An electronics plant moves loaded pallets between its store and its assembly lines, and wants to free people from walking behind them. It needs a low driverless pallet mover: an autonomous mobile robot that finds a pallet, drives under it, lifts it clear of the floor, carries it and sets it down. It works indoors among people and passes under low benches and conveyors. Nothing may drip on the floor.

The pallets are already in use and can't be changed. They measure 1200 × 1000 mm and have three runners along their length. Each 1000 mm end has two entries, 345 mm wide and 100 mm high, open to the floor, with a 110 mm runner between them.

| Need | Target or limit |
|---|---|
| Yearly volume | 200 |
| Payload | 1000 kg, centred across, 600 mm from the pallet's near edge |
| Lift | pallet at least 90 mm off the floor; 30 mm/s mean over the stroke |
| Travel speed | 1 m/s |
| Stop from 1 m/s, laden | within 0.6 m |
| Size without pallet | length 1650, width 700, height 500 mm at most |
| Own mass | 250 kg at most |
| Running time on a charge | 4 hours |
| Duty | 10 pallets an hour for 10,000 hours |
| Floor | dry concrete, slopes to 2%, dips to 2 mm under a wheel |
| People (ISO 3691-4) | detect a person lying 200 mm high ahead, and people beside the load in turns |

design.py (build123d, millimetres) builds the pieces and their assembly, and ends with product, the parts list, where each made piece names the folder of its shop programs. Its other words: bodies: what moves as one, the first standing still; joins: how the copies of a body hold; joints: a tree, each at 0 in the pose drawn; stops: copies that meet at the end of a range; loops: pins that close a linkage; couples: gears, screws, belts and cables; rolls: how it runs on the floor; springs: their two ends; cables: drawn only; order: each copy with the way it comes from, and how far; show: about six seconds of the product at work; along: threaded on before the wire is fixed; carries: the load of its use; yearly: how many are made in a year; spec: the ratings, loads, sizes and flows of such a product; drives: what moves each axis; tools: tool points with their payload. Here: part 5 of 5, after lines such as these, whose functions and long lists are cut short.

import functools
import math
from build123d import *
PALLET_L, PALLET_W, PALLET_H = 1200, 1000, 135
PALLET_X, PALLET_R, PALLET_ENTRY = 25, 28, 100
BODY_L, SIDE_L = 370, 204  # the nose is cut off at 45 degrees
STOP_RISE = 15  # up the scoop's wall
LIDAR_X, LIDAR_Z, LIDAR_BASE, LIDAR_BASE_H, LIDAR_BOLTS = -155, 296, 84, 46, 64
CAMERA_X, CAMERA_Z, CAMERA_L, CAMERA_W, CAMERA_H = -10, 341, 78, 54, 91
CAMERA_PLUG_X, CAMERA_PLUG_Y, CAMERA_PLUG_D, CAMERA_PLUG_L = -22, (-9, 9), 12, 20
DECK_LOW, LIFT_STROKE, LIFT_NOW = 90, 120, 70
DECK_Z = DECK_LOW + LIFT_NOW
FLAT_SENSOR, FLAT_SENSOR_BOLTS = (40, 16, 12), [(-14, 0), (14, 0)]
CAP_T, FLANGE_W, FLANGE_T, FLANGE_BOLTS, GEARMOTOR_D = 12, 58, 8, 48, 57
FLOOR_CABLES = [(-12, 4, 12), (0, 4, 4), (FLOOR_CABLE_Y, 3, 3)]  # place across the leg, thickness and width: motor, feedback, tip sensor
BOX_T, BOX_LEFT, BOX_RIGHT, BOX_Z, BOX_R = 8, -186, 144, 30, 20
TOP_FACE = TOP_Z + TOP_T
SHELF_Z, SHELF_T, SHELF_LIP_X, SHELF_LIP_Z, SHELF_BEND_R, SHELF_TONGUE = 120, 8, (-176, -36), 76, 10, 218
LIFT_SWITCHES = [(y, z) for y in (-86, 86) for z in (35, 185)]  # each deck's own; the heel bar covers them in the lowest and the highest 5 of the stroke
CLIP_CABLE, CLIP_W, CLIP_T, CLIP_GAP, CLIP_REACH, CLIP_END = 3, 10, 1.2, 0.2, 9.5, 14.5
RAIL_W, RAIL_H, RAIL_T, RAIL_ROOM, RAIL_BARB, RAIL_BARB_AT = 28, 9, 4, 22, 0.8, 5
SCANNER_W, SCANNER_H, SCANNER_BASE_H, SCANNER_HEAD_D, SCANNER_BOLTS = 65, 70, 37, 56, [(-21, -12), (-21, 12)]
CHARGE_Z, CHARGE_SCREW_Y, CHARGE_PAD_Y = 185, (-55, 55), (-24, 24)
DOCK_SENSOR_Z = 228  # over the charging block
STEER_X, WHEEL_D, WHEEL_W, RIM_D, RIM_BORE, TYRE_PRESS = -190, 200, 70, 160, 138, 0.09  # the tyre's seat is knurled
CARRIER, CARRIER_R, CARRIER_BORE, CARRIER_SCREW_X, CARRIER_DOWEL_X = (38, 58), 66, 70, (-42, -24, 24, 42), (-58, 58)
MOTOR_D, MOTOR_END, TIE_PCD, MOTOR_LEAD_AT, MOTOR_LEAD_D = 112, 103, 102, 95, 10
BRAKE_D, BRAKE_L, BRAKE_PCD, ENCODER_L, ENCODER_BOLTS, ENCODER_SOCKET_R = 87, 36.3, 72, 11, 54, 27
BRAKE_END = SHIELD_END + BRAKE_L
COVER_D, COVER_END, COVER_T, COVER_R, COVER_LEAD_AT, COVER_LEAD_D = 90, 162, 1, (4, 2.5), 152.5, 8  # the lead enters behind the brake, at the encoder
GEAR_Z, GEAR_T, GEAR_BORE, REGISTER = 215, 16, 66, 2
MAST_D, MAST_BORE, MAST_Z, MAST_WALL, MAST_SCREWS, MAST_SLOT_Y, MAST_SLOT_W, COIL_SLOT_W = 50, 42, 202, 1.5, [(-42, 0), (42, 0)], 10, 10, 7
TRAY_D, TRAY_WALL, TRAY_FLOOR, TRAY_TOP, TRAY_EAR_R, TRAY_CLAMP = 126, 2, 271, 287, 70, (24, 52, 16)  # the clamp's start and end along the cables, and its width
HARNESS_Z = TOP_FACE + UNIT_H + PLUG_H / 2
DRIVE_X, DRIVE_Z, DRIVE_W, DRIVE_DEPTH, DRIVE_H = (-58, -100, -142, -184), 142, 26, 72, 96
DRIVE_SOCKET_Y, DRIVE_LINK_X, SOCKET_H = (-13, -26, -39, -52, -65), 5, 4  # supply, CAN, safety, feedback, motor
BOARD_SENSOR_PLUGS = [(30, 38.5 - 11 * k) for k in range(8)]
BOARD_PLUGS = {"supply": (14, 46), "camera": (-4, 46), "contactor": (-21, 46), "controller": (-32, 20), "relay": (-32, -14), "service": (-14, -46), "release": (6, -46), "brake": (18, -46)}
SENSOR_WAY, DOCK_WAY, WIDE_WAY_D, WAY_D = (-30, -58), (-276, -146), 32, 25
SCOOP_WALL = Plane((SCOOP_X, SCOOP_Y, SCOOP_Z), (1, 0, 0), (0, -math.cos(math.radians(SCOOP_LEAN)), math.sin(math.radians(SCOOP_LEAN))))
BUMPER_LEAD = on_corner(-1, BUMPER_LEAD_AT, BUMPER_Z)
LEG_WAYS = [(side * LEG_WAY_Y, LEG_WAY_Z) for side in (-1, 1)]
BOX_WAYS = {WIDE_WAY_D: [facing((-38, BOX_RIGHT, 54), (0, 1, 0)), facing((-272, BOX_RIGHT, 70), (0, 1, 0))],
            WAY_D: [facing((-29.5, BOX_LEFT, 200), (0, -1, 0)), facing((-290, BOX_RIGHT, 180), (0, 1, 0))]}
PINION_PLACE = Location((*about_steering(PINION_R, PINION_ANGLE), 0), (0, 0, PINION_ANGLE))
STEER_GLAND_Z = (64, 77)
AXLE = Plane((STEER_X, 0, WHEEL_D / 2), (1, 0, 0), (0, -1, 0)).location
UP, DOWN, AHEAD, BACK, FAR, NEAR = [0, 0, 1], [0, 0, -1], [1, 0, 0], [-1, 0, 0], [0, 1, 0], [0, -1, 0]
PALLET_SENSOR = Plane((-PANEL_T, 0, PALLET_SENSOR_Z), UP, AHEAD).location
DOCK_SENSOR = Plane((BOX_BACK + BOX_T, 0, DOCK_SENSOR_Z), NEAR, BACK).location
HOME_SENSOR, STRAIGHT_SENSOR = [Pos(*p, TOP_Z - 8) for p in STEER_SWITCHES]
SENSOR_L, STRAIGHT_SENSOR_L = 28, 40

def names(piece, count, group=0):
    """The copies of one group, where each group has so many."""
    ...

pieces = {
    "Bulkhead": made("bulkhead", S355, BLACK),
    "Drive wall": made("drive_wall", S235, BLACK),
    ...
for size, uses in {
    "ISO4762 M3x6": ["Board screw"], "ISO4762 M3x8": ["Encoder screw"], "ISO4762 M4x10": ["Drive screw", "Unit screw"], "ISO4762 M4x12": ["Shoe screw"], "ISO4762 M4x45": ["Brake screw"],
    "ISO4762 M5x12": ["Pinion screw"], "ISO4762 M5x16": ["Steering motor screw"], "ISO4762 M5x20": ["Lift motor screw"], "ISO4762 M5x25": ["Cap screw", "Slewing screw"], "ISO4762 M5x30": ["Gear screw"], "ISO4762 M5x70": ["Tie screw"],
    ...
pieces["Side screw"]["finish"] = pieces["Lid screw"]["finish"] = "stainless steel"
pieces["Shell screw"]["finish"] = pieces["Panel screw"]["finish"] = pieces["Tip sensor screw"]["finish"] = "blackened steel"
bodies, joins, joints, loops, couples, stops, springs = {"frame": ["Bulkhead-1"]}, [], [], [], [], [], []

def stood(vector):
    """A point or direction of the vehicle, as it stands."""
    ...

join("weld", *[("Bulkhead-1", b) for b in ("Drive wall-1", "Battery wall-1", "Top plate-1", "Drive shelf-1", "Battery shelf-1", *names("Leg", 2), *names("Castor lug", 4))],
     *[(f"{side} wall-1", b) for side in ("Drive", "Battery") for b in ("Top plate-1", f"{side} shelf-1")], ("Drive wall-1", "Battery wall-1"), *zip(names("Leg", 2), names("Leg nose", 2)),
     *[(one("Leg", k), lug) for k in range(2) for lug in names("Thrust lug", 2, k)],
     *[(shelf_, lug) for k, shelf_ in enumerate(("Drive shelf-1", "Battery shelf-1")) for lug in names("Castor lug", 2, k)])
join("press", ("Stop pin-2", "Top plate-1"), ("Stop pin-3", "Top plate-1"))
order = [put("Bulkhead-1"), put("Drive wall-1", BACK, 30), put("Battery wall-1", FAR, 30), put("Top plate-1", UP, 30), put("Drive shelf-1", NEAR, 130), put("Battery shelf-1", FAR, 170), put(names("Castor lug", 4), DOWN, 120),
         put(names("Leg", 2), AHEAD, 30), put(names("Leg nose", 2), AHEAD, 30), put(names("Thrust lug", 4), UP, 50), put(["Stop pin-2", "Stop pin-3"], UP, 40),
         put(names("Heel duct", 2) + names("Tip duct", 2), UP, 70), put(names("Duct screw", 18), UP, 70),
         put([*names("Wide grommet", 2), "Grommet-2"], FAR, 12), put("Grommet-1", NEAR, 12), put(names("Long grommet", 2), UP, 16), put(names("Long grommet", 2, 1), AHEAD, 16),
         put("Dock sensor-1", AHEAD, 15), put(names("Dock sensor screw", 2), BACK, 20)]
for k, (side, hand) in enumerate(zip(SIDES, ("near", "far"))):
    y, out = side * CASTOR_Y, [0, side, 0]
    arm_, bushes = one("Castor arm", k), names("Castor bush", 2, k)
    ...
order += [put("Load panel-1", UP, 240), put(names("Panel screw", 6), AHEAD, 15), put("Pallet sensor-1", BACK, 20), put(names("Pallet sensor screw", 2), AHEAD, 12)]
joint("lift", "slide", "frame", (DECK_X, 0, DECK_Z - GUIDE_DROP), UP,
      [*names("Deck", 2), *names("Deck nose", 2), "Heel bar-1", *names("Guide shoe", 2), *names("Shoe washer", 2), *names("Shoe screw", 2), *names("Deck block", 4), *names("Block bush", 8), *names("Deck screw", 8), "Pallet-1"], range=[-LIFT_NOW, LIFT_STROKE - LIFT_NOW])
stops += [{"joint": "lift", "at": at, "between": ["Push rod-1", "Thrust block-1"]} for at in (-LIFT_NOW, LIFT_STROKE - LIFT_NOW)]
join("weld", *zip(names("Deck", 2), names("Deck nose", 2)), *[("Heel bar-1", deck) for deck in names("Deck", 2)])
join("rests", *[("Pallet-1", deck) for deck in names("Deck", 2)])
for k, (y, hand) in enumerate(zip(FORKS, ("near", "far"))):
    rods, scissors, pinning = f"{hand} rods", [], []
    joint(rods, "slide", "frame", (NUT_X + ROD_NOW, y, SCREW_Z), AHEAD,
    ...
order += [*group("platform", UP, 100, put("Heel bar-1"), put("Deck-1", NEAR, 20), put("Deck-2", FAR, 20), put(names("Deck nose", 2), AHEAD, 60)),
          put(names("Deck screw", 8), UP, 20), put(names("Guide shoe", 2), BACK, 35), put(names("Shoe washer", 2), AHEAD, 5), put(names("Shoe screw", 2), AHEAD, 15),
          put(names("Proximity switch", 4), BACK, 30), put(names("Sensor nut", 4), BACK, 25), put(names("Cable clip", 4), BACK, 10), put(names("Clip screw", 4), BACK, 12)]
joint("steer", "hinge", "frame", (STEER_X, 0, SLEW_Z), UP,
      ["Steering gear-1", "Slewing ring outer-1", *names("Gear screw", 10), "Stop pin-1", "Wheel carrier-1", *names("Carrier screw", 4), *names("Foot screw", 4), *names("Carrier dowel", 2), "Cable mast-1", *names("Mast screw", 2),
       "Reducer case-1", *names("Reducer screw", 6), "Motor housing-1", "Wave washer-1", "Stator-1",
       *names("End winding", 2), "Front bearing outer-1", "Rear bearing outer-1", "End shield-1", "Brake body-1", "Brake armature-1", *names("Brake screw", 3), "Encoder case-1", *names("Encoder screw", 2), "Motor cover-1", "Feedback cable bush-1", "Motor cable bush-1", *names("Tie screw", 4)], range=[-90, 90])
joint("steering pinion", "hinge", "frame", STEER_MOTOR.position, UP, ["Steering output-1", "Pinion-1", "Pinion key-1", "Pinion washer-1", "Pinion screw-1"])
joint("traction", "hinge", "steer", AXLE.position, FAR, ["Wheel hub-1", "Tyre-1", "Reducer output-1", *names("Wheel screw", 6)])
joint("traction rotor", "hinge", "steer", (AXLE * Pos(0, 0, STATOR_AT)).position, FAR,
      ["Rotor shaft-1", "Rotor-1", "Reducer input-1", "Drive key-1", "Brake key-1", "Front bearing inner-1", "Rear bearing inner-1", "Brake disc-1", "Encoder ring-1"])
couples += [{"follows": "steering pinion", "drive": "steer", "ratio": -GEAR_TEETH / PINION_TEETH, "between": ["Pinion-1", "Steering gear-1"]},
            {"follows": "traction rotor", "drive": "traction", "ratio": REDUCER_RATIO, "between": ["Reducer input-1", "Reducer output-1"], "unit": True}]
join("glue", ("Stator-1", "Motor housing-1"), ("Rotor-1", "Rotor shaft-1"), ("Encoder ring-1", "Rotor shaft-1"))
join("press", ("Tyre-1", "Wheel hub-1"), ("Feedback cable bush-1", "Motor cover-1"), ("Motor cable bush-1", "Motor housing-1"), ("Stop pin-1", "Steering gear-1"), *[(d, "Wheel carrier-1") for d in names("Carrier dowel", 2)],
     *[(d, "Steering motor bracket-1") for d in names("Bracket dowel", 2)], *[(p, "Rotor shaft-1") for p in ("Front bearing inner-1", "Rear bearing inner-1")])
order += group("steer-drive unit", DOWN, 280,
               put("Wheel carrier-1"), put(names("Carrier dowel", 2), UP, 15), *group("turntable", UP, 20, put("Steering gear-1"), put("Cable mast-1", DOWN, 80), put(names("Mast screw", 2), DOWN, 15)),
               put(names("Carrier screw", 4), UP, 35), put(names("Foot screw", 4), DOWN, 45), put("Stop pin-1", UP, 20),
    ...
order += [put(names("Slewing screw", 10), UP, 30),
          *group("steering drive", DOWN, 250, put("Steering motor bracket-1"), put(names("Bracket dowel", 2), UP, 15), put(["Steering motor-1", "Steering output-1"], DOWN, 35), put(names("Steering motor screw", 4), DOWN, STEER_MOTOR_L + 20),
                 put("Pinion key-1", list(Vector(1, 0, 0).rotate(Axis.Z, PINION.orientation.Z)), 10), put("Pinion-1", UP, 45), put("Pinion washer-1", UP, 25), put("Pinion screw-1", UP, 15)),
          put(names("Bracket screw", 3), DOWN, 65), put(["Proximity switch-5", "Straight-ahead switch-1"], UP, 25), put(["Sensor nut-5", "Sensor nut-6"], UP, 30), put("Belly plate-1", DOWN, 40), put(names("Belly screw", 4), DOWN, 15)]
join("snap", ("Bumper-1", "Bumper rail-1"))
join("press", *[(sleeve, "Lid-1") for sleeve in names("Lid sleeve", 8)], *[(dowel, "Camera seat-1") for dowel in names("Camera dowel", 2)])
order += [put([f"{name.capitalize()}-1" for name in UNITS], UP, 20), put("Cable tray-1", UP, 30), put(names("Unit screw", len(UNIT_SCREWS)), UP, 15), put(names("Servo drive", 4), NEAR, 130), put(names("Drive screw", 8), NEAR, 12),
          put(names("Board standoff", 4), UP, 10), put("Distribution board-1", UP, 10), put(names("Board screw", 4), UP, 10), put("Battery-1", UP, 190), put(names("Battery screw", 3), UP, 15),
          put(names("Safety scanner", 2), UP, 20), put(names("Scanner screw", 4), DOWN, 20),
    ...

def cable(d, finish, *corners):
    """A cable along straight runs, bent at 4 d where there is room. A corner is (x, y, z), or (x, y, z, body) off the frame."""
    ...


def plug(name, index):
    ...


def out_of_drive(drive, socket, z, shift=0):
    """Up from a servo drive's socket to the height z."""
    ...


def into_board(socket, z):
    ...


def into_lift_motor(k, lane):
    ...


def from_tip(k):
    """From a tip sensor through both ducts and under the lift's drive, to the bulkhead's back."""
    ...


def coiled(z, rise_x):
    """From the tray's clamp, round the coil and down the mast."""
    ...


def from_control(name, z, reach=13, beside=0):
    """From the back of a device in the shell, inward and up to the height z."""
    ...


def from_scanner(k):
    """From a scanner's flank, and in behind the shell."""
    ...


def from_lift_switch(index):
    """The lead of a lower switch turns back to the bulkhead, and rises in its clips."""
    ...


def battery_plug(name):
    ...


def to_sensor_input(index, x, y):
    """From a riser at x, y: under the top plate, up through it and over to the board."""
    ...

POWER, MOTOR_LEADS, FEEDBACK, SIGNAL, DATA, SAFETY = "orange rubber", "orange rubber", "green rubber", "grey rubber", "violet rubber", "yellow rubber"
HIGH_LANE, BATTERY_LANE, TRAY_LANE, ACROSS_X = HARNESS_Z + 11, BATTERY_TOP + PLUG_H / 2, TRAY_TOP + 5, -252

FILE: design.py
FAR_WAY, _, CROSS_WAY, CHARGE_WAY = [place.position for places in BOX_WAYS.values() for place in places]
LEG_WAY_X, TROUGH_Z, SCANNER_LEAD_Z = (-34, -34, -24), (MAST_Z + GEAR_Z) / 2, SHELF_Z + SHELF_T + SCANNER_BASE_H / 2
STOP_END, CAMERA_END = SCOOP_WALL.from_local_coords((0, STOP_RISE, -28)), CAMERA_Z - CAMERA_PLUG_L
PALLET_LEAD, DOCK_LEAD = [(place * Pos(FLAT_SENSOR[0] / 2, 0, -FLAT_SENSOR[2] / 2)).position for place in (PALLET_SENSOR, DOCK_SENSOR)]
BUMPER_RISER, STRAIGHT_LEAD = (BUMPER_LEAD * Pos(0, 0, -42)).position, STRAIGHT_SENSOR.position + Vector(0, 0, STRAIGHT_SENSOR_L)

# Supply rails
#   48 V, 40 A slow fuse: battery (24 Ah, 48 A, 96 A peak) > fuse block > contactor > four servo drives, linked one to the next by flat twin cable; 4 mm2.
#      The precharge relay fills the drives' capacitors, and only then passes the coil's feed on. The key switch opens the battery's main relay: all is then dead.
#      Travel draws 24 A, 48 A peak, when speeding up, and lifting 20 A, 40 A peak; never both at once.
#      A working hour takes 235 Wh: electronics 75, travel 145 (two thirds of the time, half of it laden), lifting 15; 85% of the pack last 4.2 hours
#   48 V, 20 A fuse in the battery: charging pads > its charging port, which is dead until the controller closes it at the charger; 2.5 mm2
#   48 V, 10 A fuse in the battery: service socket > its second port, which takes a hand charger and wakes a flat pack
#   48 V, 5 A fuse: fuse block > converter
#   24 V, 6 A: converter > distribution board > controller (it feeds lidar, radio and warning lamps), camera, sensors, contactor coil, safety relay (it feeds scanners, drives' logic and brakes)
# Drives: each has a motor cable and a feedback cable; the feedback cable has the encoder's cores and those of the brake
#   drive 1: near lift motor, 400 W, 10 A, 20 A peak, brake, encoder      drive 2: far lift motor, the same
#   drive 3: traction motor, 750 W, 19 A, 38 A peak, brake, encoder       drive 4: steering motor, 200 W, 5 A, 10 A peak, encoder
#   CAN: controller > drive 4 > 3 > 2 > 1, and controller > battery.
#   Safety cable: safety relay > drive 4 > 3 > 2 > 1: both channels of safe torque off, the brakes' supply, 24 V for the logic, and the encoder signals of drives 3 and 4 back.
#   The traction cables are chain cables, tied in the mast and in the tray's clamp; steering bends the 1.2 turns between, and doesn't twist them.
#   The lift encoders are absolute and stay powered. Past its own end switches each lift drive only creeps, at a fifth of its rated current.
# Inputs, by the board to the controller: steering home, down and up of each deck, pallet seated, two fork tips. Lidar, camera and radio: Ethernet.
#   The pallet sensor isn't read at lifts of 50 to 60 and 80 to 90, where the rims of the heel bar's window pass it.
# Safety relay: stop button, bumper, both scanners, straight-ahead switch and release button, two channels each; dock sensor and reset button;
#   by the board: fork tips, dock request, the brake release line, and the contactor's mirror contact, without which it doesn't reset. Each scanner's cable has the cores that choose its field.
#   A stop takes torque from the drives and 24 V from the brakes, and opens the contactor. Nose first from 1 m/s the laden truck stands in 430, with 0.14 s of
#   reaction; the scanners' views overlap on the bumper's face, and their field is 600 long and 1200 wide.
#   Turning: 1 m/s is allowed only while the straight-ahead switch is on (within 5 degrees) and the steering encoder agrees. Otherwise the limit is 0.3 m/s, from which the truck
#   stands in 70, and the encoder chooses the near or the far turn field, 250 round the housing on that side. No scanner sees beside the load: there the low speed, lamps and buzzers must do.
#   Forks first the relay allows 0.3 m/s and heeds the tips: it stands in 65, and they see 140 past the pallet.
#   Docking: on the controller's request the relay chooses the dock field, which spares only the charger, while the dock sensor sees the charger's reflector,
#   the wheel is straight and the speed is under 0.1 m/s: the truck stands in 20, within the bumper's give.
# Recovery: the release button needs a key, and springs back. Turned, its NC contacts stop the truck, and its NO contacts, in series, let drive 3 lift the traction brake.
#   They are fed from the service socket, or by the relay, only after a standstill with torque off and up to 0.5 m/s of pushing. The relay reads the line behind them,
#   and allows no travel while it is live; it pulses the feed at each reset, so that a stuck or bridged contact is found.
# The camera's and the stop button's cables have loops, so that the lid lifts over the lidar.
# Inside the covers the cables are tied to the posts and to each other; the ties are left out
cables = [
    cable(8, POWER, battery_plug("load"), (-198, BOX_RIGHT, BATTERY_LANE), plug("fuse block", 0)),
    cable(8, POWER, plug("fuse block", 1), plug("contactor", 0)),
    cable(8, POWER, plug("contactor", 1), (-102, 116, HIGH_LANE), (-102, -62, HIGH_LANE), (DRIVE_X[3] - DRIVE_LINK_X, -130, HIGH_LANE), *out_of_drive(3, 0, HARNESS_Z + 8, -DRIVE_LINK_X)[::-1]),
    cable(5, POWER, plug("contactor", 2), plug("precharge relay", 0)),
    cable(4, SIGNAL, plug("precharge relay", 1), (-108, 68, HARNESS_Z - 7), *into_board(BOARD_PLUGS["contactor"], HARNESS_Z - 7)),
    *[cable(d, finish, *out_of_drive(k + 1, socket, TOP_FACE, DRIVE_LINK_X), *out_of_drive(k, socket, TOP_FACE, -DRIVE_LINK_X)[::-1]) for k in range(3) for socket, d, finish in ((0, 5, POWER), (1, 4, DATA), (2, 5, SAFETY))],
    cable(4, DATA, plug("controller", 0), (ACROSS_X + 3, -100, HARNESS_Z), (ACROSS_X + 3, -176, HARNESS_Z - 6), *out_of_drive(3, 1, HARNESS_Z - 8, -DRIVE_LINK_X)[::-1]),
    cable(5, SAFETY, plug("safety relay", 6), *out_of_drive(3, 2, HARNESS_Z + 1, -DRIVE_LINK_X)[::-1]),
    cable(6, POWER, (-BODY_L, 0, CHARGE_Z), (-350, 0, CHARGE_Z), (-350, 104, CHARGE_WAY.Z), (-328, 126, CHARGE_WAY.Z), (CHARGE_WAY.X - 10, 126, CHARGE_WAY.Z), (CHARGE_WAY.X + 16, 170, CHARGE_WAY.Z), (CHARGE_WAY.X + 16, 168, BATTERY_LANE), battery_plug("charge")),
    cable(4, POWER, *from_control("socket", BATTERY_LANE - 4, beside=-4), battery_plug("service")),
    cable(3.5, SIGNAL, *from_control("socket", HIGH_LANE + 4, beside=4), (-236, 70, HIGH_LANE + 4), (-236, -60, HIGH_LANE + 6), (-150, -168, HIGH_LANE + 7), *into_board(BOARD_PLUGS["service"], HIGH_LANE)),
    cable(3.5, SIGNAL, *from_control("key", BATTERY_LANE - 2), battery_plug("key")),
    cable(4, DATA, plug("controller", 5), (ACROSS_X + 7, -14, HIGH_LANE - 2), (ACROSS_X + 7, BOX_RIGHT - 6, HIGH_LANE - 2), (-176, BOX_RIGHT - 6, HIGH_LANE + 2), battery_plug("CAN")),
    cable(4, POWER, plug("fuse block", 2), (-216, 79, HARNESS_Z), (-104, 79, HARNESS_Z), plug("converter", 0)),
    cable(5, POWER, plug("converter", 1), (-60, 78, HARNESS_Z), (-60, 40, HARNESS_Z - 11), *into_board(BOARD_PLUGS["supply"], HARNESS_Z - 11)),
    cable(6, SIGNAL, plug("controller", 1), (-180, -65, HARNESS_Z), *into_board(BOARD_PLUGS["controller"], HARNESS_Z)),
    cable(5, SAFETY, plug("safety relay", 0), *into_board(BOARD_PLUGS["relay"], HARNESS_Z - 2)),
    cable(4, SAFETY, STOP_END, STOP_END - SCOOP_WALL.z_dir * 16, (-130, -160, TRAY_LANE + 2), (-150, -112, TRAY_LANE + 2), (-180, -140, TRAY_LANE + 4), plug("safety relay", 1)),
    cable(4, SAFETY, (BUMPER_LEAD * Pos(0, 0, RAIL_H)).position, BUMPER_RISER, (BUMPER_RISER.X, BUMPER_RISER.Y, HARNESS_Z - 4), (-244, -165, HARNESS_Z - 2), plug("safety relay", 2)),
    cable(3.5, SAFETY, *from_control("reset", HARNESS_Z + 4), (-242, -160, HIGH_LANE), (-244, -130, HIGH_LANE - 3), plug("safety relay", 3)),
    cable(4, SAFETY, *from_scanner(0), (-254, -220, SCANNER_LEAD_Z), *[(-224, -197, z) for z in (SCANNER_LEAD_Z, HARNESS_Z + 6)], plug("safety relay", 4)),
    cable(4, SAFETY, *from_scanner(1), *[(-236, 194, z) for z in (SCANNER_LEAD_Z, HIGH_LANE + 6)], (-228, 150, HIGH_LANE + 6), (-228, 70, HIGH_LANE), (-228, -60, HIGH_LANE - 2), plug("safety relay", 5)),
    cable(3.5, SIGNAL, *from_control("release", TRAY_LANE - 2, beside=-4), (-200, -190, TRAY_LANE - 2), (-150, -190, TRAY_LANE - 4), *into_board(BOARD_PLUGS["release"], TRAY_LANE)),
    cable(3.5, SAFETY, *from_control("release", TOP_FACE + 9, beside=4), (-200, -184, TOP_FACE + 9), (-198, -166, HARNESS_Z), plug("safety relay", 7)),
    cable(3.5, SIGNAL, *into_board(BOARD_PLUGS["brake"], TRAY_LANE)[::-1], (-110, -222, TRAY_LANE - 6), *out_of_drive(2, 2, TOP_FACE + 6)[::-1]),
    cable(4, SAFETY, STRAIGHT_LEAD, (STRAIGHT_LEAD.X, 0, HARNESS_Z - 2), (-86, -60, HARNESS_Z - 4), (-125, -92, HARNESS_Z - 6), (-170, -88, HARNESS_Z - 6), plug("safety relay", 8)),
    cable(3, SIGNAL, DOCK_LEAD, (DOCK_LEAD.X, -85, DOCK_SENSOR_Z), *[(*DOCK_WAY, z) for z in (DOCK_SENSOR_Z, HIGH_LANE)], plug("safety relay", 9)),
    cable(3, SIGNAL, *from_control("near lamp", HARNESS_Z + 3, 9), (-280, -160, HIGH_LANE), plug("controller", 6)),
    cable(3, SIGNAL, *from_control("far lamp", HARNESS_Z + 3, 9), plug("controller", 7)),
    cable(5, DATA, plug("controller", 2), (LIDAR_X - LIDAR_BASE / 2 - 8, 0, HARNESS_Z)),
    cable(5, DATA, plug("controller", 4), plug("radio", 0)),
    cable(5, DATA, plug("controller", 3), (-230, 52, HARNESS_Z), (-92, 52, HARNESS_Z + 3), (-92, 22, HARNESS_Z + 3), (-92, 14, TOP_FACE + 6), *[(CAMERA_PLUG_X, CAMERA_PLUG_Y[1], z) for z in (TOP_FACE + 6, CAMERA_END)]),
    cable(4, SIGNAL, *[(CAMERA_PLUG_X, CAMERA_PLUG_Y[0], z) for z in (CAMERA_END, TOP_FACE + 6)], (-92, -14, TOP_FACE + 6), (-92, -22, HARNESS_Z), *into_board(BOARD_PLUGS["camera"], HARNESS_Z)),
    cable(3, SIGNAL, HOME_SENSOR.position + Vector(0, 0, SENSOR_L), HOME_SENSOR.position + Vector(0, 0, SENSOR_L + 14), (-100, -20, TOP_FACE + 22), (-78, -62, TOP_FACE + 17), *into_board(BOARD_SENSOR_PLUGS[0], TOP_FACE + 21)),
    *[cable(CLIP_CABLE, SIGNAL, *from_lift_switch(k)) for k in range(len(LIFT_SWITCHES))],
    cable(3, SIGNAL, PALLET_LEAD, PALLET_LEAD + Vector(0, 0, 6), (-18, 0, PALLET_LEAD.Z + 20), *to_sensor_input(4, -18, 0)),
    cable(3, SIGNAL, *from_tip(0), (-18, LEG_WAYS[0][0] + 5.5, 100), *to_sensor_input(5, -18, LEG_WAYS[0][0] + 5.5)),
    cable(3, SIGNAL, *from_tip(1), (-29, BOX_RIGHT + 8, FAR_WAY.Z + 4), (-29, BOX_RIGHT - 16, FAR_WAY.Z + 4), *to_sensor_input(6, -18, BOX_RIGHT - 16)),

    cable(2.5, SIGNAL, *[(*(AXLE * Pos(*p)).position, "steer") for p in ((22, 25, BRAKE_END), (20, 25, COVER_LEAD_AT + 2), (6, 25, COVER_LEAD_AT))]),  # the brake's cores join the feedback cable at its plug
]
for lane, (socket, finish) in enumerate(((4, MOTOR_LEADS), (3, FEEDBACK))):
    d, y, z = FLOOR_CABLES[lane][1], BOX_LEFT + DRIVE_SOCKET_Y[socket], CROSS_WAY.Z - 4 + 8 * lane
    near, far, beside = CROSS_WAY.X - 4, CROSS_WAY.X + 4, FAR_WAY.Z - 1 + 5 * lane
    riser, gland = [(PINION_PLACE * Pos(0, -reach, STEER_GLAND_Z[1 - lane])).position for reach in (84 + 8 * lane, GEARMOTOR_D / 2 + SOCKET_H)]
    over = ACROSS_X + 6 * lane
    cables += [
        cable(d, finish, *out_of_drive(0, socket, TOP_FACE), (near, y, TOP_FACE), (near, y, z), (near, LEG_WAYS[0][0] + 5.5 * (lane - 1), z), *into_lift_motor(0, lane)),
        cable(d, finish, *out_of_drive(1, socket, TOP_FACE + 8), (far, y, TOP_FACE + 8), (far, y, z), (far, 104 + 8 * lane, z), (-42 + 6 * lane, 104 + 8 * lane, beside), *into_lift_motor(1, lane)),
        cable(5 - lane, finish, *out_of_drive(3, socket, TRAY_LANE - 12), (over, -184, TRAY_LANE - 10), (over, -140, TRAY_LANE), (over, 130, TRAY_LANE), (riser.X, riser.Y, TRAY_LANE), riser, gland),
    ]
cables += [
    cable(7, MOTOR_LEADS, *out_of_drive(2, 4, TRAY_FLOOR + 9), *coiled(TRAY_FLOOR + 9, 13), *[(x, -at, z, "steer") for x, at, z in (
        (STEER_X + 4, CARRIER[1], TROUGH_Z), (STEER_X, MOTOR_LEAD_AT, TROUGH_Z), (STEER_X, MOTOR_LEAD_AT, (WHEEL_D + MOTOR_D) / 2 - 12))]),
    cable(5, FEEDBACK, *out_of_drive(2, 3, TRAY_FLOOR + 2.5), *coiled(TRAY_FLOOR + 2.5, 4), *[(x, -at, z, "steer") for x, at, z in (
        (STEER_X - 5, CARRIER[1], TROUGH_Z), (STEER_X - 8, MOTOR_LEAD_AT + 8, TROUGH_Z - 2), (STEER_X, COVER_LEAD_AT, 172), (STEER_X, COVER_LEAD_AT, WHEEL_D / 2 + ENCODER_SOCKET_R))]),
]

product = {
    "name": "Low mastless autonomous pallet mover",
    "yearly": 200,
    "pieces": pieces,
    "bodies": bodies,
    "joins": joins,
    "joints": joints,
    "loops": loops,
    "couples": couples,
    "stops": stops,
    "springs": springs,
    "cables": cables,
    "drives": [
        {"joint": "traction", "by": ["Stator-1", "Rotor-1"], "rated": 65, "peak": 130, "speed": 575, "brake": True},
        {"joint": "steer", "by": ["Steering motor-1", "Steering output-1"], "rated": 80, "peak": 160, "speed": 60},
        # The second leg's motor runs in step with the one named, and each gives half of the force. The force is that where the decks meet the pallet,
        # and grows as they rise; the speed is the mean over the stroke
        {"joint": "lift", "by": ["Lift motor-1", "Lift output-1"], "rated": 11000, "peak": 22000, "speed": 30, "brake": True},
    ],
    "tools": [{"on": "Deck-1", "at": stood((PALLET_X + PALLET_L / 2, 0, DECK_Z)), "payload_kg": 1000}],
    "carries": [{"on": names("Deck", 2), "newtons": 9810}],
    "rolls": {"along": stood(AHEAD), "driven_by": "traction",
              "wheels": [["traction", "Tyre-1"], ["near load roller", "Load roller-1"], ["far load roller", "Load roller-2"], ["near castor wheel", "Castor wheel-1"], ["far castor wheel", "Castor wheel-2"]]},
    "order": order,
    "show": [
        {"move": {"lift": PALLET_ENTRY - DECK_Z}, "seconds": 1},
        {"move": {"lift": LIFT_STROKE - LIFT_NOW}, "seconds": 1.5},
        {"move": {"traction": -540}, "seconds": 2},
        {"move": {"steer": 60}, "seconds": 0.8},
        {"move": {"steer": -45}, "seconds": 1},
        {"move": {"steer": 0, "lift": 0}, "seconds": 0.8},
    ],
    "spec": {"grams": 200000, "volts": 48, "run_hours": 4,
             "work": [{"drive": "lift", "by": "motor", "out": "lift", "travel": LIFT_STROKE, "newtons": 9810, "rated": 11000}]},
}
